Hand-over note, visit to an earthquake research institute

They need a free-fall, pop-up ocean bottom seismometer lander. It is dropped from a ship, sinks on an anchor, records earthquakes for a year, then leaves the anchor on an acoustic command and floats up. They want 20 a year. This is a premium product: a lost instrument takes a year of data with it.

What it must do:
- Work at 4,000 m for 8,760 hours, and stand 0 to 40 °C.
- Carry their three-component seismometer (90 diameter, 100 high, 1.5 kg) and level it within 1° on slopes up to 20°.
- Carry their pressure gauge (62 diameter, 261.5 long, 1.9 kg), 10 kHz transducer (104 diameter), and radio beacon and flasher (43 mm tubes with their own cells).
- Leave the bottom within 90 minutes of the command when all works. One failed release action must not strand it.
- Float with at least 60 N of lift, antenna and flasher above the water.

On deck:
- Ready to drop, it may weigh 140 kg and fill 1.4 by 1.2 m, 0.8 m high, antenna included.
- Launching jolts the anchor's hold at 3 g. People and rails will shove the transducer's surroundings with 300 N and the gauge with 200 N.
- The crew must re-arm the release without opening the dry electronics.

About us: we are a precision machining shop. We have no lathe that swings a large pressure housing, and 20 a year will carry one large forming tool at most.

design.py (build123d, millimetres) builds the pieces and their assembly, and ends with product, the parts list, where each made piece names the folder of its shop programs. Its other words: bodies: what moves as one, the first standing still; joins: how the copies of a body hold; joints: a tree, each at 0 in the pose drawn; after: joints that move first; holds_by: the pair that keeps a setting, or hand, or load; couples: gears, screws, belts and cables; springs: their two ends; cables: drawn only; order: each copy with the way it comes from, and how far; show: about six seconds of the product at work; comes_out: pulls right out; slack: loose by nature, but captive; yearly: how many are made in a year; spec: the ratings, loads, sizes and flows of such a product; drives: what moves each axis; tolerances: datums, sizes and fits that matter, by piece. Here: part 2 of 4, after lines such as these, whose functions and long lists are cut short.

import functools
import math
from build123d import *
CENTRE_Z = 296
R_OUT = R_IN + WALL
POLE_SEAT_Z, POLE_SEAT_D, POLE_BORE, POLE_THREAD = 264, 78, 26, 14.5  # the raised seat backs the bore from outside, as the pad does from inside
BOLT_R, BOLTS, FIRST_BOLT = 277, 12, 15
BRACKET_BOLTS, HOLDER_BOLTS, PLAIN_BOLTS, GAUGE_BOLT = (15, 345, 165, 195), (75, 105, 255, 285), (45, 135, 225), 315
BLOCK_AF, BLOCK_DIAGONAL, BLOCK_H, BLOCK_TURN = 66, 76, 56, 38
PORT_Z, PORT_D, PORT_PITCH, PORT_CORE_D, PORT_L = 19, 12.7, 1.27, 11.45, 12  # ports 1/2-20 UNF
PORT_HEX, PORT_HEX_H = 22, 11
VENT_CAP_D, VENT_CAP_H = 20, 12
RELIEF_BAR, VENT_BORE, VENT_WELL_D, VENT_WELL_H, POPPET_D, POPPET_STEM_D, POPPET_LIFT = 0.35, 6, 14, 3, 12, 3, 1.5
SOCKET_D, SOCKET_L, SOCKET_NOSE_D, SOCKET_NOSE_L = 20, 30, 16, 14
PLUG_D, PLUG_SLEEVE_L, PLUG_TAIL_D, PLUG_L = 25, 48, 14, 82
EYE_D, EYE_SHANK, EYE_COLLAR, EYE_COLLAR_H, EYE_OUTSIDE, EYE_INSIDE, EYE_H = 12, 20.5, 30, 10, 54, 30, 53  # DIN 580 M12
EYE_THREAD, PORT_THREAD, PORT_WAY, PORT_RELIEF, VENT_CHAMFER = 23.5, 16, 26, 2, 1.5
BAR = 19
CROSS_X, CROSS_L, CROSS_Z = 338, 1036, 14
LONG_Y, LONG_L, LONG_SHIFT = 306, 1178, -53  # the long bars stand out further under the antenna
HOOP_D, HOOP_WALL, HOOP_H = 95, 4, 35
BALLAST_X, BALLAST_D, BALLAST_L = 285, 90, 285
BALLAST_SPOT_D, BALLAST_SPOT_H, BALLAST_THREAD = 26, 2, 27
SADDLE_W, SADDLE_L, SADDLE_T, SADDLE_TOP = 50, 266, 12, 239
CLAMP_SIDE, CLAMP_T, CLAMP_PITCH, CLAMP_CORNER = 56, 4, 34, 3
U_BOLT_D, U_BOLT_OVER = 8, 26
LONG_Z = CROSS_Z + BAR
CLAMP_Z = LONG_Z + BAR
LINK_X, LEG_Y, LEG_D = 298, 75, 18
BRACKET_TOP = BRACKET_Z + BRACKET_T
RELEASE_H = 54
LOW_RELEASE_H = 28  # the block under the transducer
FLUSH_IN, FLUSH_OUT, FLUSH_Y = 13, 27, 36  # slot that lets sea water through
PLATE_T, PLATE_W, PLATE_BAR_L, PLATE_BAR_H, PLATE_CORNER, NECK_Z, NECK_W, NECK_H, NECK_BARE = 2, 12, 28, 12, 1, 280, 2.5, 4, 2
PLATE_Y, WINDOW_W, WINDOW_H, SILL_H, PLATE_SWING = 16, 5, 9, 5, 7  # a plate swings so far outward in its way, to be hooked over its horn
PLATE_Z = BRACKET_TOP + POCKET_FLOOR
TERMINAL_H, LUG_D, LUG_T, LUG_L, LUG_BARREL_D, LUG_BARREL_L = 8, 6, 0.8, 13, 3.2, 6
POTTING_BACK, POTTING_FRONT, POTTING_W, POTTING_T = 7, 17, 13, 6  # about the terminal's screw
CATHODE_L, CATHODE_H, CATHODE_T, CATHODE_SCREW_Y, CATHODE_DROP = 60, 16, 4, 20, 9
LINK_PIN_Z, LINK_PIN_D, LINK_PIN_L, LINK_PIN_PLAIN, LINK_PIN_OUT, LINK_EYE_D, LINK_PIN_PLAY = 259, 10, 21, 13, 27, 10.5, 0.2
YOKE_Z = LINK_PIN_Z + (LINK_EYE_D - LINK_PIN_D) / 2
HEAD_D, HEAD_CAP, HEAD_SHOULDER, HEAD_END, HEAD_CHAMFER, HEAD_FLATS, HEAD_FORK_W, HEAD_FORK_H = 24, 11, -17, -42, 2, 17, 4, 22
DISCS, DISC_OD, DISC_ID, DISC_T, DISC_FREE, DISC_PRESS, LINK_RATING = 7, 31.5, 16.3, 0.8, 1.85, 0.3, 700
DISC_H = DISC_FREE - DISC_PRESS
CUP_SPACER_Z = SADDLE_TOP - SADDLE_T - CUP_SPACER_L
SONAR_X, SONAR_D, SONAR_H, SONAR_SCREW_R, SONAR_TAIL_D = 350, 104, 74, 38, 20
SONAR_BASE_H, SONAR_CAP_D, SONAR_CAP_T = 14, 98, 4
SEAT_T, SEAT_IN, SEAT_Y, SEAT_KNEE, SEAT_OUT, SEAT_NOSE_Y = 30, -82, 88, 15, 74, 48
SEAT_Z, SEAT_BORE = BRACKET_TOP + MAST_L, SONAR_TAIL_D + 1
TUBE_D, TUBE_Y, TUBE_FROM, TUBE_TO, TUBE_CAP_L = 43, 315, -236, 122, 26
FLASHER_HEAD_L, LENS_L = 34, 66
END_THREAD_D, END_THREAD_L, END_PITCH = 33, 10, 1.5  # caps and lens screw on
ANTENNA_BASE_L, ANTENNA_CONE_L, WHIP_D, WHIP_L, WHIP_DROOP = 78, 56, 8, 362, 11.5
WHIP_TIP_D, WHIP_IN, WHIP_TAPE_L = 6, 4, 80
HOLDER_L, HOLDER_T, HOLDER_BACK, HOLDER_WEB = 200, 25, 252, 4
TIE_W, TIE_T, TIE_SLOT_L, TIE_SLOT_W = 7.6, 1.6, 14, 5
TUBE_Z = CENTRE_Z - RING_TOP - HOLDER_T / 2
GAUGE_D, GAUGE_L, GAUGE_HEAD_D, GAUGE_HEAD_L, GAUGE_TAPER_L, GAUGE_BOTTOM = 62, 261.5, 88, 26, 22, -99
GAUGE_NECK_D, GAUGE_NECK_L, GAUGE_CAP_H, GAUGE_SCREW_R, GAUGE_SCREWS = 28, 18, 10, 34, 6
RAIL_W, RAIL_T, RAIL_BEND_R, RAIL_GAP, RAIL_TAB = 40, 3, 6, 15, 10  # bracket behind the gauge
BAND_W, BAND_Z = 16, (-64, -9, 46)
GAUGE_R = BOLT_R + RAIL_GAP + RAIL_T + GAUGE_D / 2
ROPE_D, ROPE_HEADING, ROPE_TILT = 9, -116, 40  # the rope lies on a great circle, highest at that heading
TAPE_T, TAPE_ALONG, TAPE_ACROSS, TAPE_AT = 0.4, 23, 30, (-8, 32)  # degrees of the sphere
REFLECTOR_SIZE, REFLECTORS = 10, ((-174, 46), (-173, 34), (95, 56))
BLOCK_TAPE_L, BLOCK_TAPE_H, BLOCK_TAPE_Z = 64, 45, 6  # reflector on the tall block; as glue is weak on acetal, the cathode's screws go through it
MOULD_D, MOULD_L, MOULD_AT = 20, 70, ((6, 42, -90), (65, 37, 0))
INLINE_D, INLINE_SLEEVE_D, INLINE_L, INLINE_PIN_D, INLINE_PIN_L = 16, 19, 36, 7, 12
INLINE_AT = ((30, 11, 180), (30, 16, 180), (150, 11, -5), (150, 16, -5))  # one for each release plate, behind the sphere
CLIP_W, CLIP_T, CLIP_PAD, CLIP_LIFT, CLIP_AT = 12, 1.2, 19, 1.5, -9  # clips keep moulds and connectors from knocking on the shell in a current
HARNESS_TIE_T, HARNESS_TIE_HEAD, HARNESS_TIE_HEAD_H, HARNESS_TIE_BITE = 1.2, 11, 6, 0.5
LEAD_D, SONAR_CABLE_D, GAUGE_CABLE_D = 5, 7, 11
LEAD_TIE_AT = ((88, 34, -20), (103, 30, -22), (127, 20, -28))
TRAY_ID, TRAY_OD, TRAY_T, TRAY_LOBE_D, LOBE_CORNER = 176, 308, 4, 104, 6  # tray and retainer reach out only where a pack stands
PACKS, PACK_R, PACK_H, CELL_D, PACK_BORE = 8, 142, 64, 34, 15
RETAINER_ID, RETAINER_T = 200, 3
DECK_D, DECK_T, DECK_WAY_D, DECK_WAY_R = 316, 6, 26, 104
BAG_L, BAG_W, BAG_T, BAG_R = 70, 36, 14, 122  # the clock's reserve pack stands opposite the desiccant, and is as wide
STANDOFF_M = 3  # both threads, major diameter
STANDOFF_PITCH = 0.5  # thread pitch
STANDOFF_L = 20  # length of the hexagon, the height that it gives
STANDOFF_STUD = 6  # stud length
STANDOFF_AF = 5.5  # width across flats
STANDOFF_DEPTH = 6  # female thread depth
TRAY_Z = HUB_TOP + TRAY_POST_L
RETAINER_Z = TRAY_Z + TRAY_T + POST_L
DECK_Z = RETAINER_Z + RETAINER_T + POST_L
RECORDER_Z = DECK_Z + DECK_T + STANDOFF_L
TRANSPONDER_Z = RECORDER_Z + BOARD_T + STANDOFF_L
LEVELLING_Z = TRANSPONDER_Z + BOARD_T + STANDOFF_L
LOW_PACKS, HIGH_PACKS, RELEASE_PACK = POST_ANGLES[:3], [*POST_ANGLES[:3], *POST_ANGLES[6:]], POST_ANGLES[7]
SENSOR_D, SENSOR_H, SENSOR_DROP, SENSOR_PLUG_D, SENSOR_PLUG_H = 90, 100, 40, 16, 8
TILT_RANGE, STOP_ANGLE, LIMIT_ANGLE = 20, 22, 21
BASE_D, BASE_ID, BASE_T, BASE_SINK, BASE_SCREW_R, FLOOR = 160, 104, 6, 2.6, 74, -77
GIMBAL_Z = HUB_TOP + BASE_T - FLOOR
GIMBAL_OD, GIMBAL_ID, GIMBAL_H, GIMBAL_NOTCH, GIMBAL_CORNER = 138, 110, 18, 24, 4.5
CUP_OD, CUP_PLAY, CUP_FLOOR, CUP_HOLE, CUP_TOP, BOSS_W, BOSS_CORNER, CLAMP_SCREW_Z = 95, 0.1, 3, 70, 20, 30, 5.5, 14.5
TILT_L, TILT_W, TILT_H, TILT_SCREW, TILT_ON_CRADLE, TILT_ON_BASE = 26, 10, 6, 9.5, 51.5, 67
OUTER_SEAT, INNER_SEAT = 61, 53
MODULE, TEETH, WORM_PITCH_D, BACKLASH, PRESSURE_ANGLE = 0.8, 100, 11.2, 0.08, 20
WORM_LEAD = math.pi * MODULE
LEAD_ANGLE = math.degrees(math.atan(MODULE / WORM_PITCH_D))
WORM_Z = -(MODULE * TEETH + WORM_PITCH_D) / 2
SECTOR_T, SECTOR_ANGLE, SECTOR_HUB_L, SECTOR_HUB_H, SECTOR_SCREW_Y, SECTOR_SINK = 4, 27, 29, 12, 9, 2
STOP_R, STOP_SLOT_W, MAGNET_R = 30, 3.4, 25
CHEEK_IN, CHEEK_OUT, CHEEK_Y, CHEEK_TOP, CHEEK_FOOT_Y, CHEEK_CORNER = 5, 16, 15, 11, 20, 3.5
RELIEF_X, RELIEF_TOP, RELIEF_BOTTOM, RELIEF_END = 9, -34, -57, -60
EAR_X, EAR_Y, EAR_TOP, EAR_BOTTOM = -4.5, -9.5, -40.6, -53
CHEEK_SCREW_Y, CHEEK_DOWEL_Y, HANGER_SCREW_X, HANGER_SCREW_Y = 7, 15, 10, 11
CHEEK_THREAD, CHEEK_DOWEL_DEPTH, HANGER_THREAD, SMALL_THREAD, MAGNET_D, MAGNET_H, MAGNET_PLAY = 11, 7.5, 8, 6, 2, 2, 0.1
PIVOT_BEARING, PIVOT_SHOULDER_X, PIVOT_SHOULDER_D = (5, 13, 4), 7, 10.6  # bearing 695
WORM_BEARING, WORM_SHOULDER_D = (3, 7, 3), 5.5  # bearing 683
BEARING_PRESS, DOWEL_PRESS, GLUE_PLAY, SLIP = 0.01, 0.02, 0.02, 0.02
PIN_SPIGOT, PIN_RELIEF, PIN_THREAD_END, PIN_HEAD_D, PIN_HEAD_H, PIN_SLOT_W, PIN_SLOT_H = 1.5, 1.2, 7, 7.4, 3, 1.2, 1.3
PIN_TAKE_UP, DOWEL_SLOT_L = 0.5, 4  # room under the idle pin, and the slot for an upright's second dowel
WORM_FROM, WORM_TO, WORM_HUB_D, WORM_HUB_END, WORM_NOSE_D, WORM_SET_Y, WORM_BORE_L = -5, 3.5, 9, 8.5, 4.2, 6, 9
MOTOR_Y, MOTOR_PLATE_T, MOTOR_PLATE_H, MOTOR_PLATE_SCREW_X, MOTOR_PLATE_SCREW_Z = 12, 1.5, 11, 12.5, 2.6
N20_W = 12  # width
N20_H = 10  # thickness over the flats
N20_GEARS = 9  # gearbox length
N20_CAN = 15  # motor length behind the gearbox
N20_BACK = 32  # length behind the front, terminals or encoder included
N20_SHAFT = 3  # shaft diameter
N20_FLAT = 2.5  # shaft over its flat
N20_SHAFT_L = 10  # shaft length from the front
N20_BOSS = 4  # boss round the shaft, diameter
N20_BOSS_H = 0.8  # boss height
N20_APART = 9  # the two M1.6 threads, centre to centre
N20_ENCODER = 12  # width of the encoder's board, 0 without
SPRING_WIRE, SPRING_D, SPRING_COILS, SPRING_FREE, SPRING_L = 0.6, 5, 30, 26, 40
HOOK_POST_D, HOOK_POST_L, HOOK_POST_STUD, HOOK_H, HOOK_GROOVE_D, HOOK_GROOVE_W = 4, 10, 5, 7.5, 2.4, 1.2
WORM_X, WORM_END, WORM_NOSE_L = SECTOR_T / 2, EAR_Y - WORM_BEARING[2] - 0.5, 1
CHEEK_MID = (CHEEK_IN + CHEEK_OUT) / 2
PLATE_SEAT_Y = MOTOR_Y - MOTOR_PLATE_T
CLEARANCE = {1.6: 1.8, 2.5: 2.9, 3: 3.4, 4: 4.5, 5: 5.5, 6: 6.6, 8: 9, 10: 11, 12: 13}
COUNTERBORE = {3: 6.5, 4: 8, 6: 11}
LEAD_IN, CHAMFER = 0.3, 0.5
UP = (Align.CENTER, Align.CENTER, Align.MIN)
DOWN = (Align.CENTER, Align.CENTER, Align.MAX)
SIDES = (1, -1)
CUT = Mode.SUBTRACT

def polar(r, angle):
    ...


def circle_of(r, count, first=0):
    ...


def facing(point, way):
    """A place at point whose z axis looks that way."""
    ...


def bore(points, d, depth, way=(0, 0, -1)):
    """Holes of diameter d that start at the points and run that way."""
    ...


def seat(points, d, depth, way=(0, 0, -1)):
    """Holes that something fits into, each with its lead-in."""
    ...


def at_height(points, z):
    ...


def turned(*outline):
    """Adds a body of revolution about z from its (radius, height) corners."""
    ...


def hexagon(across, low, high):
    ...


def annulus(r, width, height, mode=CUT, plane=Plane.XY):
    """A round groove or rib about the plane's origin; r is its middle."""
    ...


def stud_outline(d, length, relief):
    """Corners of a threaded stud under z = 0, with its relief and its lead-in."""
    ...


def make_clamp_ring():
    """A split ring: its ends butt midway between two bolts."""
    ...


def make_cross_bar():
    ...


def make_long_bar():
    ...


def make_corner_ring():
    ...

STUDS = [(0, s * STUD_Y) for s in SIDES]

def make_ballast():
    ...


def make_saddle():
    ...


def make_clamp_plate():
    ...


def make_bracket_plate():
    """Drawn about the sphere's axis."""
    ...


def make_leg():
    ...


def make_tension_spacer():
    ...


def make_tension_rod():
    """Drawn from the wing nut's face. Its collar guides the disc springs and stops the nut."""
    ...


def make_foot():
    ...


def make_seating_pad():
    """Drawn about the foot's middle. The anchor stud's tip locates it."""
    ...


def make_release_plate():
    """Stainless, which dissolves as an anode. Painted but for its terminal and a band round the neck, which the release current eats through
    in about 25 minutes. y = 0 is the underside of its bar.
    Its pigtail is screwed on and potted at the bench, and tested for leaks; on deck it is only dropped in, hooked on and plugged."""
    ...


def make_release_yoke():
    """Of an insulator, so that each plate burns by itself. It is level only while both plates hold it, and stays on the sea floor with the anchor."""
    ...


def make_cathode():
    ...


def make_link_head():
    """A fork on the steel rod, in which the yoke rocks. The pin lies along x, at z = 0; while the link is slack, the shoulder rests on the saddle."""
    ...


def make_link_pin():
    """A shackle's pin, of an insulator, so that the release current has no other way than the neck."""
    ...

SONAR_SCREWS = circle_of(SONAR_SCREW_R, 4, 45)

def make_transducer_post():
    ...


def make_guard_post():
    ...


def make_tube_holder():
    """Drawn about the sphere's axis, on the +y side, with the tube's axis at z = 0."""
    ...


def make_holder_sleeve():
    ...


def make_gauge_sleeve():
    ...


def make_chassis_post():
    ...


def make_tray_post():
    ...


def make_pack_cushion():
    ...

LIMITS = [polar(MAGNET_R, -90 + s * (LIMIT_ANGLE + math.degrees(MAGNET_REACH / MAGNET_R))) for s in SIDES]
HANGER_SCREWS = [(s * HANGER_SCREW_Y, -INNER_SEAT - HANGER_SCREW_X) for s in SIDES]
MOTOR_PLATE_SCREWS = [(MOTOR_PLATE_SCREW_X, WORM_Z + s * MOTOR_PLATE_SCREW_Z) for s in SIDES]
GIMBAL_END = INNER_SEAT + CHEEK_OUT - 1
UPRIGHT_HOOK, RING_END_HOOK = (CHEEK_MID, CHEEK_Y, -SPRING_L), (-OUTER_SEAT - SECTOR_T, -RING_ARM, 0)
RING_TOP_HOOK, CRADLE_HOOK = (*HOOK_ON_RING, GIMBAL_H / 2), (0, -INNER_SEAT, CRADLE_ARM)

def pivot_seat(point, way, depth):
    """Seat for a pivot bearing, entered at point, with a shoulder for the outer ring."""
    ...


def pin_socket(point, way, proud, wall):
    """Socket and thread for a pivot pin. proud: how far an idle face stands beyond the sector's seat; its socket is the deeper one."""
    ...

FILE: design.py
def cheek(top, standing, driven):
    """An upright or the hanger, in the drive's frame."""
    bottom = FLOOR if standing else EAR_BOTTOM
    with BuildPart() as part:
        with BuildSketch(Plane.YZ.offset(CHEEK_IN)) as outline:
            with Locations((0, bottom)):
                Rectangle(2 * CHEEK_Y, top - bottom, align=(Align.CENTER, Align.MIN))
                if standing:
                    Trapezoid(2 * CHEEK_FOOT_Y, RELIEF_BOTTOM - FLOOR, math.degrees(math.atan2(RELIEF_BOTTOM - FLOOR, CHEEK_FOOT_Y - CHEEK_Y)),
                              align=(Align.CENTER, Align.MIN))
            if standing:
                fillet(outline.vertices().group_by(Axis.Y)[-1], CHEEK_TOP)
            if driven:
                with Locations((PLATE_SEAT_Y, RELIEF_TOP)):
                    RectangleRounded(CHEEK_Y, RELIEF_TOP - RELIEF_BOTTOM, CHEEK_CORNER, align=(Align.MIN, Align.MAX), mode=CUT)
        extrude(amount=CHEEK_OUT - CHEEK_IN)
        if driven:
            with Locations((RELIEF_X, 0, RELIEF_TOP)):
                Box(CHEEK_OUT, 3 * CHEEK_Y, RELIEF_TOP - RELIEF_END, align=(Align.MAX, Align.CENTER, Align.MAX), mode=CUT)
            with Locations((EAR_X, EAR_Y, EAR_TOP)):
                Box(RELIEF_X - EAR_X, CHEEK_Y + EAR_Y, EAR_TOP - EAR_BOTTOM, align=(Align.MIN, Align.MAX, Align.MAX))
            seat([(WORM_X, EAR_Y, WORM_Z)], WORM_BEARING[1] + GLUE_PLAY, WORM_BEARING[2], (0, -1, 0))
            bore([(WORM_X, EAR_Y, WORM_Z)], WORM_SHOULDER_D, CHEEK_Y + EAR_Y, (0, -1, 0))
            bore([(x, PLATE_SEAT_Y, z) for x, z in MOTOR_PLATE_SCREWS], 2.5, SMALL_THREAD, (0, -1, 0))
            bore([(CHEEK_IN, y, z) for y, z in LIMITS], 4, CHEEK_OUT - CHEEK_IN, (1, 0, 0))
            bore([(CHEEK_IN, 0, -STOP_R)], 3 - DOWEL_PRESS, CHEEK_OUT - CHEEK_IN, (1, 0, 0))
        else:
            bore([UPRIGHT_HOOK], 3, SMALL_THREAD, (0, -1, 0))
        if standing:
            pivot_seat((CHEEK_OUT, 0, 0), (-1, 0, 0), CHEEK_OUT - PIVOT_SHOULDER_X)
            bore([(CHEEK_MID, s * CHEEK_SCREW_Y, FLOOR) for s in SIDES], 4, CHEEK_THREAD, (0, 0, 1))
            seat([(CHEEK_MID, CHEEK_DOWEL_Y, FLOOR)], 3 + SLIP, CHEEK_DOWEL_DEPTH, (0, 0, 1))
            with BuildSketch(Plane.XY.offset(FLOOR)):
                with Locations((CHEEK_MID, -CHEEK_DOWEL_Y)):
                    SlotOverall(DOWEL_SLOT_L, 3 + SLIP, rotation=90)
            extrude(amount=CHEEK_DOWEL_DEPTH, mode=CUT)
        else:
            bore([(HANGER_SCREW_X, s * HANGER_SCREW_Y, top) for s in SIDES], 3, HANGER_THREAD)
    return part.part


def make_drive_upright():
    return cheek(CHEEK_TOP, standing=True, driven=True)


def make_idle_upright():
    return cheek(CHEEK_TOP, standing=True, driven=False)


def make_worm_hanger():
    return cheek(-GIMBAL_H / 2, standing=False, driven=True)


def make_gimbal_ring():
    with BuildPart() as ring:
        with BuildSketch():
            Circle(GIMBAL_OD / 2)
            with Locations((-SECTOR_T / 2, 0)):
                Rectangle(2 * OUTER_SEAT + SECTOR_T, 2 * GIMBAL_END, mode=Mode.INTERSECT)
            Circle(GIMBAL_ID / 2, mode=CUT)
            RectangleRounded(2 * GIMBAL_NOTCH, 2 * (INNER_SEAT + CHEEK_IN), GIMBAL_CORNER, mode=CUT)
        extrude(amount=GIMBAL_H / 2, both=True)
        for s in SIDES:
            pivot_seat((0, s * GIMBAL_END, 0), (0, -s, 0), GIMBAL_END - INNER_SEAT - PIVOT_SHOULDER_X)
        pin_socket((OUTER_SEAT, 0, 0), (-1, 0, 0), 0, 8)
        pin_socket((-OUTER_SEAT - SECTOR_T, 0, 0), (1, 0, 0), SECTOR_T, 8)
        bore([(OUTER_SEAT, s * SECTOR_SCREW_Y, 0) for s in SIDES], 3, 9, (-1, 0, 0))
        bore(at_height(HANGER_SCREWS, GIMBAL_H / 2), CLEARANCE[3], GIMBAL_H)
        bore([RING_END_HOOK], 3, SMALL_THREAD, (1, 0, 0))
        bore([RING_TOP_HOOK], 3, SMALL_THREAD)
    return ring.part


def make_cradle():
    bottom, idle = -SENSOR_DROP - CUP_FLOOR, INNER_SEAT + SECTOR_T
    inner, outer = (SENSOR_D + CUP_PLAY) / 2, CUP_OD / 2
    with BuildPart() as cradle:
        with BuildSketch(Plane.XY.offset(CUP_TOP)) as band:
            Circle(outer)
            with Locations((0, SECTOR_T / 2)):
                Rectangle(BOSS_W, INNER_SEAT + idle)
            fillet([v for v in band.vertices() if abs(abs(v.X) - BOSS_W / 2) < 0.01 and abs(v.Y) < outer], BOSS_CORNER)
        extrude(amount=-CUP_TOP - GIMBAL_H / 2)
        turned((0, bottom), (outer - CHAMFER, bottom), (outer, bottom + CHAMFER), (outer, -GIMBAL_H / 2), (0, -GIMBAL_H / 2))
        with BuildSketch(Plane.XZ):
            Polygon((0, bottom), (CUP_HOLE / 2, bottom), (CUP_HOLE / 2, -SENSOR_DROP), (inner, -SENSOR_DROP), (inner, CUP_TOP - CHAMFER),
                    (inner + CHAMFER, CUP_TOP), (0, CUP_TOP), align=None)
        revolve(axis=Axis.Z, mode=CUT)
        pin_socket((0, -INNER_SEAT, 0), (0, 1, 0), 0, 10)
        pin_socket((0, idle, 0), (0, -1, 0), SECTOR_T, 10)
        bore([*[(s * SECTOR_SCREW_Y, -INNER_SEAT, 0) for s in SIDES], CRADLE_HOOK], 3, 11, (0, 1, 0))
        bore([(0, idle, CLAMP_SCREW_Z)], 5, 14, (0, -1, 0))
        bore([(s * TILT_SCREW, TILT_ON_CRADLE, CUP_TOP) for s in SIDES], 2.5, SMALL_THREAD)
    return cradle.part


def sector_blank():
    """The sector before hobbing: its axis is z, and its rim hangs toward -y."""
    tip = MODULE * (TEETH / 2 + 1)
    left, right = polar(tip, -90 - SECTOR_ANGLE), polar(tip, -90 + SECTOR_ANGLE)
    with BuildPart() as blank:
        with BuildSketch():
            RectangleRounded(SECTOR_HUB_L, SECTOR_HUB_H, 3)
            with BuildLine():
                Polyline(right, (SECTOR_HUB_L / 2, 0), (-SECTOR_HUB_L / 2, 0), left)
                ThreePointArc(left, (0, -tip), right)
            make_face()
            Circle(PIVOT_BEARING[0] / 2, mode=CUT)
            with BuildLine(mode=Mode.PRIVATE) as track:
                CenterArc((0, 0), STOP_R, -90 - STOP_ANGLE, 2 * STOP_ANGLE)
            SlotArc(track.line.edge(), STOP_SLOT_W, mode=CUT)
        extrude(amount=SECTOR_T)
        screws = [(s * SECTOR_SCREW_Y, 0, SECTOR_T) for s in SIDES]
        bore(screws, CLEARANCE[3], SECTOR_T)
        bore(screws, COUNTERBORE[3], SECTOR_SINK)
        bore([(0, -MAGNET_R, SECTOR_T)], MAGNET_D + MAGNET_PLAY, MAGNET_H)
    return blank.part


def tooth_gap(z):
    """The gap between two involute teeth, about +x, turned by the helix at height z."""
    pitch_r, slope = MODULE * TEETH / 2, math.radians(PRESSURE_ANGLE)
    involute = lambda a: math.tan(a) - a
    half = lambda r: math.degrees((WORM_LEAD + BACKLASH) / (4 * pitch_r) + involute(math.acos(pitch_r * math.cos(slope) / r)) - involute(slope))
    twist = math.degrees((z - SECTOR_T / 2) * math.tan(math.radians(LEAD_ANGLE)) / pitch_r)
    radii = (pitch_r - 1.25 * MODULE, pitch_r, pitch_r + 1.25 * MODULE)
    flanks = [[polar(r, twist + s * half(r)) for r in radii] for s in SIDES]
    with BuildSketch(Plane.XY.offset(z)) as gap:
        with BuildLine():
            for flank in flanks:
                ThreePointArc(*flank)
            for k in (0, -1):
                Line(flanks[0][k], flanks[1][k])
        make_face()
    return gap.sketch


def make_sector():
    gaps, step = math.ceil(SECTOR_ANGLE * TEETH / 360), 360 / TEETH
    with BuildPart() as gap:
        loft([tooth_gap(-0.5), tooth_gap(SECTOR_T + 0.5)], ruled=True)
    with BuildPart() as sector:
        add(sector_blank())
        with Locations(*[Rot(0, 0, -90 + k * step) for k in range(-gaps, gaps + 1)]):
            add(gap.part, mode=CUT)
    return sector.part


def make_worm():
    """Single start, right-handed. Its axis is z, with the mesh at z = 0 and the motor toward +z."""
    tip, root, hub = WORM_PITCH_D / 2 + MODULE, WORM_PITCH_D / 2 - 1.25 * MODULE, WORM_HUB_D / 2
    half = lambda r: WORM_LEAD / 4 + (r - WORM_PITCH_D / 2) * math.tan(math.radians(PRESSURE_ANGLE))
    journal, end, nose = (WORM_BEARING[0] - GLUE_PLAY) / 2, WORM_END, EAR_Y + WORM_NOSE_L
    with BuildPart() as groove:
        with BuildLine() as lead:
            Helix(WORM_LEAD, WORM_LEAD, WORM_PITCH_D / 2)
        with BuildSketch(Plane.XZ):
            Polygon((root, -half(root)), (tip + 0.2, -half(tip + 0.2)), (tip + 0.2, half(tip + 0.2)), (root, half(root)), align=None)
        sweep(path=lead.line, is_frenet=True)
    with BuildPart() as worm:
        turned((0, end), (journal - LEAD_IN, end), (journal, end + LEAD_IN), (journal, EAR_Y), (WORM_NOSE_D / 2, EAR_Y), (WORM_NOSE_D / 2, nose),
               (hub, nose), (hub, WORM_FROM), (tip, WORM_FROM), (tip, WORM_TO), (hub, WORM_TO), (hub, WORM_HUB_END), (0, WORM_HUB_END))
        for k in range(math.floor(WORM_FROM / WORM_LEAD) - 1, math.ceil(WORM_TO / WORM_LEAD) + 1):
            with Locations((0, 0, k * WORM_LEAD)):
                add(groove.part, mode=CUT)
        seat([(0, 0, WORM_HUB_END)], N20_SHAFT + SLIP, WORM_BORE_L)
        bore([(0, hub, WORM_SET_Y)], 2.5, hub, (0, -1, 0))
    return worm.part


def make_motor_plate():
    """Drawn about the worm's axis."""
    with BuildPart() as plate:
        with BuildSketch():
            with Locations((EAR_X - 0.5 - WORM_X, 0)):
                RectangleRounded(CHEEK_OUT - EAR_X + 0.5, MOTOR_PLATE_H, 1, align=(Align.MIN, Align.CENTER))
            Circle(N20_BOSS / 2 + 0.1, mode=CUT)
            with GridLocations(N20_APART, 0, 2, 1):
                Circle(CLEARANCE[1.6] / 2, mode=CUT)
            with Locations(*[(x - WORM_X, z - WORM_Z) for x, z in MOTOR_PLATE_SCREWS]):
                Circle(CLEARANCE[2.5] / 2, mode=CUT)
        extrude(amount=MOTOR_PLATE_T)
    return plate.part


def make_gimbal_spring():
    with BuildPart() as spring:
        Cylinder(SPRING_D / 2, SPRING_L, align=UP)
        Cylinder(SPRING_D / 2 - SPRING_WIRE, SPRING_L, align=UP, mode=CUT)
    return spring.part


PIN_HEAD_Z = PIVOT_SHOULDER_X + PIVOT_BEARING[2]


def make_pivot_pin():
    """z is the drive frame's x. The pin at the sector is screwed home; the idle one is then screwed in until both bearings are free of play."""
    journal, head, top = (PIVOT_BEARING[0] - GLUE_PLAY) / 2, PIN_HEAD_D / 2, PIN_HEAD_Z + PIN_HEAD_H
    stud = [(r, z - PIN_SPIGOT) for r, z in stud_outline(3, PIN_THREAD_END - PIN_SPIGOT, PIN_RELIEF)]
    with BuildPart() as pin:
        turned(*stud, (journal - LEAD_IN, -PIN_SPIGOT), (journal, LEAD_IN - PIN_SPIGOT), (journal, PIN_HEAD_Z), (head, PIN_HEAD_Z), (head, top), (0, top))
        with Locations((0, 0, top)):
            Box(2 * PIN_HEAD_D, PIN_SLOT_W, PIN_SLOT_H, align=DOWN, mode=CUT)
    return pin.part


# ================================================================ standard parts
CAP_HEADS = {1.6: (3, 1.5), 2.5: (4.5, 2), 3: (5.5, 2.5), 4: (7, 3), 5: (8.5, 4), 6: (10, 5), 8: (13, 6)}  # diameter, key
BUTTON_HEADS = {3: (5.7, 1.65, 2), 4: (7.6, 2.2, 2.5)}  # diameter, height, key
HEX_SIZES = {3: (5.5, 2, 2.4), 6: (10, 4, 5.2), 8: (13, 5.3, 6.8), 10: (16, 6.4, 8.4), 12: (18, 7.5, 10.8)}  # across flats, head, nut
WASHERS = {5: (5.3, 10, 1), 6: (6.4, 12, 1.6), 10: (10.5, 20, 2)}


def key_socket(across, top, depth):
    with BuildSketch(Plane.XY.offset(top)) as socket:
        RegularPolygon(across / 2, 6, major_radius=False)
    extrude(socket.sketch, -depth, mode=CUT)


def chamfered_hexagon(across, height):
    r, c = across / 2, 0.1 * across
    hexagon(across, 0, height)
    with BuildSketch(Plane.XZ) as crown:
        Polygon((0, 0), (r, 0), (r + c, 0.6 * c), (r + c, height - 0.6 * c), (r, height), (0, height), align=None)
    revolve(crown.sketch, Axis.Z, mode=Mode.INTERSECT)


@functools.cache
def cap_screw(d, length):
    with BuildPart() as screw:
        Cylinder(CAP_HEADS[d][0] / 2, d, align=UP)
        Cylinder(d / 2, length, align=DOWN)
        key_socket(CAP_HEADS[d][1], d, 0.55 * d)
    return screw.part


@functools.cache
def button_screw(d, length):
    head, height, key = BUTTON_HEADS[d]
    with BuildPart() as screw:
        turned((0, -length), (d / 2, -length), (d / 2, 0), (head / 2, 0), (head / 2, 0.25 * height), (0.3 * head, height), (0, height))
        key_socket(key, height, 0.6 * height)
    return screw.part


@functools.cache
def hex_bolt(d, length):
    with BuildPart() as bolt:
        chamfered_hexagon(*HEX_SIZES[d][:2])
        Cylinder(d / 2, length, align=DOWN)
    return bolt.part


@functools.cache
def nut(d, insert=False, thin=False):
    across, height = HEX_SIZES[d][0], d / 2 if thin else HEX_SIZES[d][2]
    with BuildPart() as part:
        chamfered_hexagon(across, height)
        if insert:
            with Locations((0, 0, height)):
                Cone(0.47 * across, 0.4 * across, 0.3 * d, align=UP)
        Cylinder(d / 2, 4 * height, mode=CUT)
    return part.part


@functools.cache
def rod(d, length, key=0):
    with BuildPart() as part:
        Cylinder(d / 2, length, align=DOWN)
        if key:
            key_socket(key, 0, 0.39 * length)
    return part.part


@functools.cache
def round_part(d, length, hole=0):
    """A dowel, magnet, washer or bearing ring, standing on z = 0."""
    with BuildPart() as part:
        Cylinder(d / 2, length, align=UP)
        if hole:
            Cylinder(hole / 2, length, align=UP, mode=CUT)
    return part.part


def washer(d):
    hole, outside, thickness = WASHERS[d]
    return round_part(outside, thickness, hole)


def inner_ring(bearing):
    return round_part(bearing[0] + 0.32 * (bearing[1] - bearing[0]), bearing[2], bearing[0])


def outer_ring(bearing):
    return round_part(bearing[1], bearing[2], bearing[0] + 0.39 * (bearing[1] - bearing[0]))


@functools.cache
def o_ring(inside, cord):
    with BuildPart() as ring:
        Torus((inside + cord) / 2, cord / 2)
    return ring.part


def make_standoff_standoff():
    up, down = (Align.CENTER, Align.CENTER, Align.MIN), (Align.CENTER, Align.CENTER, Align.MAX)
    with BuildPart() as standoff:
        Cylinder(0.59 * STANDOFF_AF, STANDOFF_L, align=up)
        chamfer(standoff.edges().filter_by(GeomType.CIRCLE), 0.08 * STANDOFF_AF)  # turned ends, which cut the hexagon's corners
        with BuildSketch():
            RegularPolygon(STANDOFF_AF / 2, 6, major_radius=False, rotation=30)
        extrude(amount=STANDOFF_L, mode=Mode.INTERSECT)
        with Locations((0, 0, STANDOFF_L)):
            Cylinder(STANDOFF_M / 2, STANDOFF_DEPTH, align=down, mode=Mode.SUBTRACT)  # female thread, at its major diameter
        Cylinder(STANDOFF_M / 2 - 0.65 * STANDOFF_PITCH, 1.5 * STANDOFF_PITCH, align=down)  # undercut
        with Locations((0, 0, -1.5 * STANDOFF_PITCH)):
            Cylinder(STANDOFF_M / 2, STANDOFF_STUD - 1.5 * STANDOFF_PITCH, align=down)  # stud
        chamfer(standoff.edges().group_by(Axis.Z)[0], 0.6 * STANDOFF_PITCH)
    return standoff.part


U_BOLT_SAG = math.sqrt(((CLAMP_PITCH - U_BOLT_D) / 2) ** 2 - (BAR / 2) ** 2)
U_BOLT_LEG = 2 * BAR + CLAMP_T + U_BOLT_OVER - U_BOLT_SAG


def make_u_bolt():
    r = CLAMP_PITCH / 2
    with BuildPart() as bolt:
        with BuildLine(Plane.XZ) as path:
            Line((r, U_BOLT_LEG), (r, 0))
            ThreePointArc((r, 0), (0, -r), (-r, 0))
            Line((-r, 0), (-r, U_BOLT_LEG))
        with BuildSketch(Plane.XY.offset(U_BOLT_LEG)):
            with Locations((r, 0)):
                Circle(U_BOLT_D / 2)
        sweep(path=path.line)
    return bolt.part


def make_wing_nut():
    span, high, boss, nose, deep, wing = 65, 33.5, 23, 19, 14, 4.9  # DIN 315 M12
    with BuildPart() as part:
        for side in SIDES:
            with BuildSketch(Plane.XZ):
                with Locations((side * (span / 2 - 0.3 * high), 0.7 * high)):
                    Circle(0.3 * high)
                with Locations((side * nose * 0.38, 0.5 * deep)):
                    Circle(0.36 * deep)
                make_hull()
            extrude(amount=wing / 2, both=True)
        Cone(boss / 2, nose / 2, deep, align=UP)
        Cylinder(6, 3 * high, mode=CUT)
    return part.part


def make_disc_spring():
    """As it sits in the stack."""
    with BuildPart() as disc:
        turned((DISC_OD / 2, 0), (DISC_OD / 2, DISC_T), (DISC_ID / 2, DISC_H), (DISC_ID / 2, DISC_H - DISC_T))
    return disc.part


def make_hook_post():
    with BuildPart() as post:
        Cylinder(HOOK_POST_D / 2, HOOK_POST_L, align=UP)
        Cylinder(1.5, HOOK_POST_STUD, align=DOWN)
        annulus(HOOK_GROOVE_D, HOOK_GROOVE_D, HOOK_GROOVE_W, plane=Plane.XY.offset(HOOK_H - HOOK_GROOVE_W / 2))
        key_socket(2, HOOK_POST_L, 1.5)
    return post.part


def make_lug():
    """Its barrel points along x."""
    with BuildPart() as lug:
        with BuildSketch():
            Circle(LUG_D / 2)
            Rectangle(LUG_L - LUG_BARREL_L + 1, LUG_BARREL_D - 1, align=(Align.MIN, Align.CENTER))
            Circle(CLEARANCE[3] / 2, mode=CUT)
        extrude(amount=LUG_T)
        with Locations(facing((LUG_L, 0, LUG_BARREL_D / 2 + 0.1), (-1, 0, 0))):
            Cylinder(LUG_BARREL_D / 2, LUG_BARREL_L, align=UP)
    return lug.part

def potting(both_sides):
    """Resin over a terminal that stands on z = 0. On the release plate it goes over the bar's edge, and covers the nut."""
    low, cover = -PLATE_T - POTTING_T if both_sides else 0, 2
    with BuildPart() as resin:
        with BuildSketch(Plane.XY.offset(low)):
            with Locations(((POTTING_FRONT - POTTING_BACK) / 2, 0)):
                RectangleRounded(POTTING_FRONT + POTTING_BACK, POTTING_W, cover)
        extrude(amount=POTTING_T - low)
        bore([(0, 0, POTTING_T - cover)], CLEARANCE[6], 2 * (POTTING_T - cover) + PLATE_T)
        Box(LUG_L, LUG_BARREL_D + 0.2, LUG_BARREL_D + 0.2, align=(Align.MIN, Align.CENTER, Align.MIN), mode=CUT)
        with Locations((PLATE_BAR_H - TERMINAL_H, 0)):
            Box(PLATE_BAR_H, PLATE_BAR_L, PLATE_T, align=(Align.MAX, Align.CENTER, Align.MAX), mode=CUT)
    return resin.part


def make_harness_tie(d):
    """Round a cable of that diameter, which runs along z; its head stands toward +x."""
    with BuildPart() as tie:
        Cylinder(d / 2 + HARNESS_TIE_T, TIE_W)
        with Locations((d / 2, 0)):
            Box(HARNESS_TIE_HEAD_H, HARNESS_TIE_HEAD_H, HARNESS_TIE_HEAD, align=(Align.MIN, Align.CENTER, Align.CENTER))
        Cylinder(d / 2 - HARNESS_TIE_BITE, HARNESS_TIE_HEAD, mode=CUT)
    return tie.part


def make_eye_bolt():
    wire = (EYE_OUTSIDE - EYE_INSIDE) / 2
    with BuildPart() as bolt:
        turned((0, -EYE_SHANK), (EYE_D / 2, -EYE_SHANK), (EYE_D / 2, 0), (EYE_COLLAR / 2, 0), (EYE_COLLAR / 2, 0.45 * EYE_COLLAR_H),
               (0.28 * wire, EYE_COLLAR_H), (0, EYE_COLLAR_H))
        with Locations(Location((0, 0, EYE_H - EYE_OUTSIDE / 2), (90, 0, 0))):
            Torus((EYE_OUTSIDE - wire) / 2, wire / 2)
    return bolt.part


def strap(r, back, half, width, thickness, head):
    """A band about z that draws a round body of radius r against a web, whose far face lies at x = -back."""
    angle = math.degrees(math.atan2(half, -back) - math.acos(r / math.hypot(back, half)))
    with BuildSketch() as held:
        with BuildLine():
            Polyline(polar(r, angle), (-back, half), (-back, -half), polar(r, -angle))
            ThreePointArc(polar(r, -angle), (r, 0), polar(r, angle))
        make_face()
    with BuildPart() as band:
        with BuildSketch():
            add(held.sketch)
            offset(amount=thickness)
            add(held.sketch, mode=CUT)
        extrude(amount=width / 2, both=True)
        if head:
            with Locations(Rot(0, 0, 95) * Pos(r + thickness / 2, 0)):
                Box(8, 12, width + 4, align=(Align.MIN, Align.CENTER, Align.CENTER))
    return band.part


def make_tube_tie():
    return strap(TUBE_D / 2, TUBE_D / 2 + HOLDER_WEB, HOLDER_T / 2, TIE_W, TIE_T, head=True)


def make_gauge_band():
    return strap(GAUGE_D / 2, GAUGE_D / 2 + RAIL_T, RAIL_W / 2, BAND_W, 1.2, head=False)


def deck_tie(height):
    """Through the deck, and over something so high that stands on it."""
    with BuildPart() as tie:
        with BuildSketch(Plane.XZ):
            RectangleRounded(BAG_W + 2 * TIE_T, height + DECK_T + 2 * TIE_T, TIE_T)
            Rectangle(BAG_W, height + DECK_T, mode=CUT)
        extrude(amount=TIE_W / 2, both=True)
    return tie.part


# ================================================================ bought units
def make_socket():
    with BuildPart() as socket:
        hexagon(PORT_HEX, 0, PORT_HEX_H)
        turned((0, -PORT_L), (PORT_D / 2, -PORT_L), (PORT_D / 2, 0), (SOCKET_D / 2, 0), (SOCKET_D / 2, SOCKET_L), (SOCKET_NOSE_D / 2, SOCKET_L),
               (SOCKET_NOSE_D / 2, SOCKET_L + SOCKET_NOSE_L), (0, SOCKET_L + SOCKET_NOSE_L))
    return socket.part


VENT_TOP = PORT_HEX_H + VENT_CAP_H


def make_relief_valve():
    cap = VENT_CAP_D / 2
    with BuildPart() as valve:
        hexagon(PORT_HEX, 0, PORT_HEX_H)
        turned(*stud_outline(PORT_D, PORT_L, PORT_RELIEF), (cap, 0), (cap, VENT_TOP - VENT_CHAMFER), (cap - VENT_CHAMFER, VENT_TOP), (0, VENT_TOP))
        bore([(0, 0, VENT_TOP)], VENT_BORE, VENT_TOP + PORT_L)
        bore([(0, 0, VENT_TOP)], VENT_WELL_D, VENT_WELL_H)
    return valve.part


def make_relief_poppet():
    """The sea presses its head onto the seat. The purge tool screws into the head; the bar across its stem ends the lift."""
    head, stem, floor, end = POPPET_D / 2, POPPET_STEM_D / 2, VENT_TOP - VENT_WELL_H, -PORT_L - POPPET_LIFT
    with BuildPart() as poppet:
        turned((0, end), (stem, end), (stem, floor), (head, floor), (head, VENT_TOP + CHAMFER), (head - CHAMFER, VENT_TOP + 1), (0, VENT_TOP + 1))
        with Locations((0, 0, end)):
            Box(POPPET_STEM_D, VENT_BORE + 2, 1, align=DOWN)
        bore([(0, 0, VENT_TOP + 1)], 3, VENT_WELL_H)
    return poppet.part


def make_plug():
    r, tail = PLUG_D / 2, PLUG_TAIL_D / 2
    with BuildPart() as plug:
        turned((0, 0), (r - 1, 0), (r, 1), (r, PLUG_SLEEVE_L - 2), (r - 2, PLUG_SLEEVE_L), (r - 2, PLUG_SLEEVE_L + 12), (tail, PLUG_L - 10),
               (tail, PLUG_L), (0, PLUG_L))
        bore([(0, 0, 0)], SOCKET_NOSE_D, SOCKET_NOSE_L + 1, (0, 0, 1))
    return plug.part


def make_harness_mould():
    r, half = MOULD_D / 2, MOULD_L / 2
    with BuildPart() as mould:
        turned((0, -half), (r - 4, -half), (r, 10 - half), (r, half - 10), (r - 4, half), (0, half))
    return mould.part


def make_clip(d):
    """Drawn about what it grips; its pad lies on the shell."""
    r = d / 2
    with BuildPart() as clip:
        with Locations((0, 0, CLIP_AT)):
            Cylinder(r + CLIP_T, CLIP_W)
            with Locations((-r, 0)):
                Box(CLIP_W, CLIP_PAD, CLIP_W, align=(Align.MAX, Align.CENTER, Align.CENTER))
            Cylinder(r, CLIP_W, mode=CUT)
            Box(d, 0.75 * d, CLIP_W, align=(Align.MIN, Align.CENTER, Align.CENTER), mode=CUT)
        with Locations(Location((-R_OUT - CLIP_LIFT - r, 0, 0), (0, 0, 90))):
            Sphere(R_OUT, mode=CUT)
    return clip.part


def inline_half(side):
    """Half of an in-line connector: the socket lies behind the joint at z = 0, the plug with its locking sleeve before it."""
    r, sleeve_r = INLINE_D / 2 - 0.5, (INLINE_SLEEVE_D if side > 0 else INLINE_D) / 2
    corners = [(0, 0), (sleeve_r, 0), (sleeve_r, INLINE_L / 2), (r, INLINE_L / 2), (r, INLINE_L - 10), (LEAD_D / 2 + 1, INLINE_L), (0, INLINE_L)]
    with BuildPart() as half:
        turned(*[(x, side * z) for x, z in corners][::side])
        Cylinder(INLINE_PIN_D / 2, INLINE_PIN_L, align=DOWN, mode=Mode.ADD if side > 0 else CUT)
    return half.part


def make_transducer_base():
    with BuildPart() as base:
        Cylinder(SONAR_D / 2 + 1, SONAR_BASE_H, align=UP)
        Cylinder(SONAR_TAIL_D / 2, SEAT_T + 10, align=DOWN)
        bore(at_height(SONAR_SCREWS, 0), 6, 12, (0, 0, 1))
    return base.part


def make_transducer_head():
    with BuildPart() as head:
        Cylinder(SONAR_D / 2, SONAR_H - SONAR_BASE_H - SONAR_CAP_T, align=UP)
        fillet(head.edges().sort_by(Axis.Z)[-1], (SONAR_D - SONAR_CAP_D) / 2 - CHAMFER)
    return head.part


def make_transducer_cap():
    """The end disc, with the head of its centre screw."""
    with BuildPart() as cap:
        Cylinder(SONAR_CAP_D / 2, SONAR_CAP_T, align=UP)
        chamfer(cap.edges().sort_by(Axis.Z)[-1], 2 * CHAMFER)
        hexagon(HEX_SIZES[6][0], SONAR_CAP_T, SONAR_CAP_T + HEX_SIZES[6][1])
    return cap.part


def make_locator_tube():
    length = TUBE_TO - TUBE_FROM
    with BuildPart() as tube:
        Cylinder(TUBE_D / 2, length, align=UP)
        bore([(0, 0, length)], END_THREAD_D, END_THREAD_L + 2)
        bore([(0, 0, 0)], END_THREAD_D, END_THREAD_L + 2, (0, 0, 1))
    return tube.part


def make_switch_cap():
    with BuildPart() as cap:
        Cylinder(TUBE_D / 2 + 1, TUBE_CAP_L, align=UP)
        fillet(cap.edges().sort_by(Axis.Z)[-1], 4)
        Cylinder(END_THREAD_D / 2, END_THREAD_L, align=DOWN)
    return cap.part


def make_flasher_head():
    r, neck, top = TUBE_D / 2, END_THREAD_D / 2, FLASHER_HEAD_L
    with BuildPart() as head:
        turned((0, -END_THREAD_L), (neck, -END_THREAD_L), (neck, 0), (r, 0), (r, top - 14), (r + 1.5, top - 14), (r + 1.5, top), (neck, top),
               (neck, top + END_THREAD_L), (5, top + END_THREAD_L), (5, top + 48), (0, top + 48))
    return head.part


def make_flasher_lens():
    r = TUBE_D / 2
    with BuildPart() as lens:
        for radius, mode in ((r, Mode.ADD), (END_THREAD_D / 2, CUT)):
            Cylinder(radius, LENS_L - r, align=UP, mode=mode)
            with Locations((0, 0, LENS_L - r)):
                Sphere(radius, mode=mode)
    return lens.part


WHIP = Location((0, 0, ANTENNA_BASE_L + ANTENNA_CONE_L - WHIP_IN), (0, WHIP_DROOP, 0))


def make_beacon_antenna():
    r, root = TUBE_D / 2, ANTENNA_BASE_L + ANTENNA_CONE_L
    with BuildPart() as antenna:
        turned((0, 0), (r + 1, 0), (r + 1, 12), (r, 12), (r, ANTENNA_BASE_L), (WHIP_D / 2 + 2, root), (0, root))
        Cylinder(END_THREAD_D / 2, END_THREAD_L, align=DOWN)
        with Locations(WHIP):
            Cone(WHIP_D / 2, WHIP_TIP_D / 2, WHIP_L, align=UP)
    return antenna.part


def make_whip_tape():
    """Drawn from the whip's tip."""
    tip = WHIP_TIP_D / 2
    low = tip + (WHIP_D / 2 - tip) * WHIP_TAPE_L / WHIP_L
    with BuildPart() as tape:
        turned((low, -WHIP_TAPE_L), (low + TAPE_T, -WHIP_TAPE_L), (tip + TAPE_T, 0), (tip, 0))
    return tape.part


def make_block_tape():
    with BuildPart() as tape:
        Box(TAPE_T, BLOCK_TAPE_L, BLOCK_TAPE_H, align=(Align.MIN, Align.CENTER, Align.MIN))
        bore([(0, s * CATHODE_SCREW_Y, RELEASE_H - CATHODE_DROP - BLOCK_TAPE_Z) for s in SIDES], CLEARANCE[4], TAPE_T, (1, 0, 0))
    return tape.part


def make_pressure_gauge():
    r, head, shoulder = GAUGE_D / 2, GAUGE_HEAD_D / 2, GAUGE_L - GAUGE_HEAD_L
    with BuildPart() as gauge:
        turned((0, 0), (r - 2, 0), (r, 2), (r, shoulder - GAUGE_TAPER_L), (r + 2, shoulder - GAUGE_TAPER_L), (r + 2, shoulder - 12), (head, shoulder),
               (head, GAUGE_L - 3), (head - 3, GAUGE_L), (0, GAUGE_L))
        annulus(head, 2, 1, plane=Plane.XY.offset(GAUGE_L - GAUGE_CAP_H))  # seam of the end cap
        screws = circle_of(GAUGE_SCREW_R, GAUGE_SCREWS)
        bore(at_height(screws, GAUGE_L), COUNTERBORE[4], 4)
        with Locations(*at_height(screws, GAUGE_L - 4)):
            add(cap_screw(4, 6))
    return gauge.part


def make_gauge_gland():
    with BuildPart() as gland:
        Cylinder(GAUGE_NECK_D / 2, GAUGE_NECK_L, align=UP)
        fillet(gland.edges().sort_by(Axis.Z)[-1], 3)
    return gland.part


def shell_patch(along, across, hump):
    """Tape on the shell, from +x toward +y; with a hump it passes over the rope, which runs round z."""
    rope = R_OUT + ROPE_D / 2
    with BuildPart() as tape:
        with BuildSketch(Plane.XZ):
            for lift, mode in ((TAPE_T, Mode.ADD), (0, CUT)):
                Circle(R_OUT + lift, mode=mode)
                if hump:
                    with Locations((rope - ROPE_D / 2, 0)):
                        SlotOverall(2 * (ROPE_D + lift), ROPE_D + 2 * lift + 1, mode=mode)
            Polygon((0, 0), polar(2 * R_OUT, -across / 2), polar(2 * R_OUT, across / 2), align=None, mode=Mode.INTERSECT)
        revolve(axis=Axis.Z, revolution_arc=along)
    return tape.part


def make_battery_pack():
    with BuildPart() as pack:
        with BuildSketch():
            Circle(CELL_D - 2)
            with PolarLocations(CELL_D - 0.5, 6):
                Circle(CELL_D / 2)
            Circle(PACK_BORE / 2, mode=CUT)
        extrude(amount=PACK_H)
    return pack.part


def make_reserve_pack():
    with BuildPart() as pack:
        with BuildSketch():
            SlotCenterToCenter(CELL_D, BAG_W, rotation=90)
        extrude(amount=PACK_H)
    return pack.part


def make_desiccant():
    with BuildPart() as bag:
        Box(BAG_W, BAG_L, BAG_T, align=UP)
        fillet(bag.edges(), 5)
    return bag.part


def make_seismometer():
    with BuildPart() as sensor:
        Cylinder(SENSOR_D / 2, SENSOR_H, align=UP)
        chamfer(sensor.edges().filter_by(GeomType.CIRCLE), 1)
        Cylinder(SENSOR_PLUG_D / 2, SENSOR_H + SENSOR_PLUG_H, align=UP)
    return sensor.part


def make_tilt_sensor():
    with BuildPart() as sensor:
        Box(TILT_L, TILT_W, TILT_H, align=UP)
        bore([(s * TILT_SCREW, 0, TILT_H) for s in SIDES], CLEARANCE[2.5], TILT_H)
    return sensor.part


def make_n20_motor():
    end = -N20_GEARS - N20_CAN
    top = Align.CENTER, Align.CENTER, Align.MAX
    with BuildPart() as motor:
        Box(N20_W, N20_H, 1.5, align=top)  # front plate
        with Locations((0, 0, -N20_GEARS + 1)):
            Box(N20_W, N20_H, 1, align=top)
        with Locations((N20_W / 2 - 1.1, 1.1 - N20_H / 2, -0.5), (1.1 - N20_W / 2, N20_H / 2 - 1.1, -0.5)):
            Cylinder(1, N20_GEARS - 1, align=top)  # posts between the plates
        with Locations((-1.8, -1.8, 0.8 - N20_GEARS)):
            Cylinder(2.9, 3.2, align=(Align.CENTER, Align.CENTER, Align.MIN))  # a middle gear
        Cylinder(N20_BOSS / 2, N20_BOSS_H, align=(Align.CENTER, Align.CENTER, Align.MIN))
        Cylinder(N20_SHAFT / 2 + 0.03, 4, mode=Mode.SUBTRACT)
        with Locations((-N20_APART / 2, 0, 0), (N20_APART / 2, 0, 0)):
            Cylinder(0.8, 4, mode=Mode.SUBTRACT)
        with BuildSketch(Plane.XY.offset(-N20_GEARS)):
            Circle(N20_W / 2)
            Rectangle(N20_W + 1, N20_H, mode=Mode.INTERSECT)
        extrude(amount=-N20_CAN)
        with Locations((0, 0, end)):
            Cylinder(2.5, 1, align=top)  # rear bearing
        with Locations((-4, 0, end), (4, 0, end)):
            Box(0.4, 1.8, 3, align=top)  # terminals
        if N20_ENCODER:
            with Locations((0, 0, end - 2)):
                Box(N20_ENCODER, N20_H, 1, align=top)
                Cylinder(0.5, 4, align=top)
            with Locations((0, 0, -N20_BACK)):
                Cylinder(3.8, 3, align=(Align.CENTER, Align.CENTER, Align.MIN))  # magnet on the motor's rear shaft
    return motor.part


def make_n20_shaft():
    with BuildPart() as shaft:
        with Locations((0, 0, -4.5)):
            Cylinder(N20_SHAFT / 2, N20_SHAFT_L + 4.5, align=(Align.CENTER, Align.CENTER, Align.MIN))
        with Locations((0, N20_FLAT - N20_SHAFT / 2, N20_BOSS_H + 0.2)):
            Box(N20_SHAFT, N20_SHAFT, N20_SHAFT_L, align=(Align.CENTER, Align.MIN, Align.MIN), mode=Mode.SUBTRACT)
        with BuildSketch(Plane.XY.offset(-4.5)):
            Circle(3.3)
            with PolarLocations(3.5, 22):
                Rectangle(0.9, 0.5)  # teeth of the last gear
        extrude(amount=2.8)
    return shaft.part


# ================================================================ places
FLIP = Rot(180, 0, 0)
ALONG_X = Rot(0, 90, 0)
ENDS = [Rot(0, 0, 0), Rot(0, 0, 180)]  # the transducer's end, then the other; also the beacon's side, then the flasher's
CENTRE = Pos(0, 0, CENTRE_Z)
POLE = Pos(0, 0, CENTRE_Z + POLE_SEAT_Z) * Rot(0, 0, BLOCK_TURN)
PORTS = [POLE * Rot(0, 0, a) * Pos(BLOCK_AF / 2, 0, PORT_Z) * ALONG_X for a in (0, 270, 90, 180)]  # transducer, gauge, deck test, relief valve
CROSSINGS = [(a * CROSS_X, b * LONG_Y) for a in SIDES for b in SIDES]
RELEASES = [end * Pos(LINK_X, 0, BRACKET_TOP) for end in ENDS]
RELEASE_TOPS = [place * Pos(0, 0, h) for place, h in zip(RELEASES, (LOW_RELEASE_H, RELEASE_H))]
PLATES = [Location(Plane((a * LINK_X, b * PLATE_Y, PLATE_Z), x_dir=(-b, 0, 0), z_dir=(0, b, 0))) for a in SIDES for b in SIDES]
YOKES = [end * Pos(LINK_X, 0, YOKE_Z) * Location(Plane.YZ) for end in ENDS]
ANODE_TERMINALS = [plate * Pos(0, TERMINAL_H, PLATE_T / 2) * Rot(0, 0, 90) for plate in PLATES]
CATHODE_TERMINALS = [top * Location(Plane((FLUSH_OUT - CATHODE_T, 0, -CATHODE_DROP), x_dir=(0, s, 0), z_dir=(-1, 0, 0))) for top, s in zip(RELEASE_TOPS, SIDES)]
HEADS = [end * Pos(LINK_X, 0, LINK_PIN_Z) for end in ENDS]
LINK_PINS = [head * Pos(HEAD_FLATS / 2, 0) * ALONG_X for head in HEADS]
CUP_SPACERS = [end * Pos(LINK_X, 0, CUP_SPACER_Z) for end in ENDS]
DISC_SEATS = [cup * (Pos(0, 0, -(k + 1) * DISC_H) if k % 2 else Pos(0, 0, -k * DISC_H) * FLIP) for cup in CUP_SPACERS for k in range(DISCS)]
PADS = [end * Pos(BALLAST_X, 0, SADDLE_TOP) * turn for end in ENDS for turn in ENDS]
SONAR = Pos(SONAR_X, 0, SEAT_Z + SEAT_T)
BEACON, FLASHER = (Pos(0, s * TUBE_Y, TUBE_Z) for s in SIDES)
ANTENNA = BEACON * Pos(TUBE_FROM, 0) * Rot(0, -90, 0) * Rot(0, 0, 180)
GAUGE_ROD = Rot(0, 0, GAUGE_BOLT) * Pos(BOLT_R, 0, CENTRE_Z)
GAUGE = Rot(0, 0, GAUGE_BOLT) * Pos(GAUGE_R, 0, CENTRE_Z)
ROPE_CIRCLE = CENTRE * Rot(0, 0, ROPE_HEADING) * Rot(0, -ROPE_TILT, 0)
GIMBAL = Pos(0, 0, GIMBAL_Z)
DRIVES = [GIMBAL * Pos(OUTER_SEAT, 0, 0), GIMBAL * Rot(0, 0, -90) * Pos(INNER_SEAT, 0, 0)]
IDLERS = [GIMBAL * Rot(0, 0, 180) * Pos(OUTER_SEAT, 0, 0), GIMBAL * Rot(0, 0, 90) * Pos(INNER_SEAT, 0, 0)]
PIVOTS = [place * ALONG_X for pair in zip(DRIVES, IDLERS) for place in pair]
SECTORS = [drive * Location(Plane.YZ) for drive in DRIVES]
WORMS = [drive * Pos(WORM_X, 0, WORM_Z) * Rot(-90, 0, 0) * Rot(0, 0, 90) for drive in DRIVES]  # turned to mesh: a thread's crest stands up
MOTORS = [drive * Pos(WORM_X, MOTOR_Y, WORM_Z) * Rot(90, 0, 0) for drive in DRIVES]
TILTS = [GIMBAL * Pos(0, TILT_ON_CRADLE, CUP_TOP), GIMBAL * Pos(0, TILT_ON_BASE, FLOOR)]
PACK_SEATS = [*[Rot(0, 0, a) * Pos(PACK_R, 0, TRAY_Z + TRAY_T) for a in (RELEASE_PACK, *LOW_PACKS)],
              *[Rot(0, 0, a) * Pos(PACK_R, 0, RETAINER_Z + RETAINER_T) * Rot(0, 0, s * 30) for a, s in zip(HIGH_PACKS, (1, -1, 1, -1, -1))]]  # turned to pass the leads below
RESERVE = Pos(BAG_R, 0, DECK_Z + DECK_T)
RECORDER, TRANSPONDER = Pos(0, 0, RECORDER_Z), Pos(0, 0, TRANSPONDER_Z)
LEVELLING = Pos(0, 0, LEVELLING_Z) * Rot(0, 0, 180)
HOOK_POSTS = [IDLERS[0] * facing(UPRIGHT_HOOK, (0, 1, 0)), GIMBAL * facing(RING_END_HOOK, (-1, 0, 0)), GIMBAL * Pos(RING_TOP_HOOK), GIMBAL * facing(CRADLE_HOOK, (0, -1, 0))]
HOOKS = [(post * Pos(0, 0, HOOK_H)).position for post in HOOK_POSTS]
SPRINGS = [facing(start, end - start) for start, end in (HOOKS[:2], HOOKS[2:])]


def over_shell(longitude, latitude, r):
    """A place so far from the sphere's centre: x outward, y east, z north."""
    return CENTRE * Rot(0, 0, longitude) * Rot(0, -latitude, 0) * Pos(r, 0)


def lying(longitude, latitude, bearing, d):
    """A place for something round that lies on the shell, with z along its bearing."""
    return over_shell(longitude, latitude, R_OUT + d / 2) * Rot(bearing - 90, 0, 0)


def astride(way, k):
    """A place at point k of a cable's way, with z along the cable."""
    before, here, after = (Vector(p) for p in way[k - 1:k + 2])
    return facing(here, (here - before).normalized() + (after - here).normalized())


MOULDS = [lying(*at, MOULD_D + 2 * CLIP_LIFT) for at in MOULD_AT]
INLINES = [lying(*at, INLINE_D + 2 * CLIP_LIFT) for at in INLINE_AT]
LEAD_TIES = [lying(*at, 2 * LEAD_D) for at in LEAD_TIE_AT]
GAUGE_WAY = [(PORTS[1] * Pos(0, 0, SOCKET_L + PLUG_L)).position, (PORTS[1] * Pos(2, 0, SOCKET_L + PLUG_L + 14)).position, (122, -150, 560), (165, -175, 563),
             (200, -204, 559), *[(GAUGE * Pos(0, 0, GAUGE_BOTTOM + GAUGE_L + up)).position for up in (46, GAUGE_NECK_L)]]
SONAR_WAY = [(PORTS[0] * Pos(0, 0, SOCKET_L + PLUG_L)).position, (150, 116, 583), (196, 118, 572), (200, 70, 556), (172, 28, 528),
             (MOULDS[0] * Pos(0, 0, -MOULD_L / 2)).position]
GAUGE_TIES, SONAR_TIES = [astride(GAUGE_WAY, k) for k in (2, 3, 5)], [astride(SONAR_WAY, k) for k in (2, 3)]
# The ropes are whipped with tape at their splices: both legs of the lifting strop, and the pick-up line's fast end
WHIPPINGS = [over_shell(138, 64, 282) * Rot(0, -12, 0) * FLIP, over_shell(154, 62, 276) * Rot(0, -12, 0) * FLIP, facing((-262, -207, 297), (14, -46, -1))]


def on_ring(angles, z):
    return [Rot(0, 0, a) * Pos(BOLT_R, 0, CENTRE_Z + z) for a in angles]


def ties_at(xs):
    return [side * Pos(x, TUBE_Y, TUBE_Z) * Location(Plane.YZ) for side in ENDS for x in xs]


if __name__ == "__main__":
    cross_bar, long_bar, corner_ring, ballast, saddle = make_cross_bar(), make_long_bar(), make_corner_ring(), make_ballast(), make_saddle()
    clamp_plate, u_bolt, wing_nut, clamp_ring = make_clamp_plate(), make_u_bolt(), make_wing_nut(), make_clamp_ring()
    bracket_plate, leg, foot, seating_pad = make_bracket_plate(), make_leg(), make_foot(), make_seating_pad()
    release_plate, cathode, link_head, tension_spacer = make_release_plate(), make_cathode(), make_link_head(), make_tension_spacer()
    holder_sleeve, link_pin, disc_spring, lug = make_holder_sleeve(), make_link_pin(), make_disc_spring(), make_lug()
    tension_rod, tray_post, release_yoke = make_tension_rod(), make_tray_post(), make_release_yoke()
    anode_potting, cathode_potting, harness_mould = potting(both_sides=True), potting(both_sides=False), make_harness_mould()
    inline_socket, inline_plug, lead_tie, sonar_tie, gauge_tie = inline_half(-1), inline_half(1), *map(make_harness_tie, (LEAD_D, SONAR_CABLE_D, GAUGE_CABLE_D))
    gimbal_spring, hook_post, connector_clip, mould_clip = make_gimbal_spring(), make_hook_post(), make_clip(INLINE_D), make_clip(MOULD_D)
    transducer_post, guard_post, tube_holder, gauge_sleeve = make_transducer_post(), make_guard_post(), make_tube_holder(), make_gauge_sleeve()
    socket, plug, tube_tie, gauge_band, switch_cap = make_socket(), make_plug(), make_tube_tie(), make_gauge_band(), make_switch_cap()
    rope_tape, reflector = shell_patch(TAPE_ALONG, TAPE_ACROSS, hump=True), shell_patch(REFLECTOR_SIZE, REFLECTOR_SIZE, hump=False)
    chassis_post, battery_pack, pack_cushion, standoff = make_chassis_post(), make_battery_pack(), make_pack_cushion(), make_standoff_standoff()
    sector, worm, motor_plate, pivot_pin = make_sector(), make_worm(), make_motor_plate(), make_pivot_pin()
    gear_motor, motor_shaft, tilt_sensor = make_n20_motor(), make_n20_shaft(), make_tilt_sensor()
    ballast_top = BALLAST_D - BALLAST_SPOT_H
    studs = [end * Pos(BALLAST_X, y) for end in ENDS for _, y in STUDS]
    forward, aft = Rot(0, -90, 0), ALONG_X

    assembly = Compound(children=[
        *[end * Pos(CROSS_X, 0, CROSS_Z) * cross_bar for end in ENDS],  # Cross bar
        *[end * Pos(BALLAST_X, 0, BALLAST_D / 2) * ballast for end in ENDS],  # Ballast
        *[Pos(LONG_SHIFT, s * LONG_Y, LONG_Z) * long_bar for s in SIDES],  # Long bar
        *[Pos(LONG_SHIFT + a * (LONG_L - HOOP_D) / 2, s * LONG_Y, CLAMP_Z) * corner_ring for s in SIDES for a in SIDES],  # Corner ring
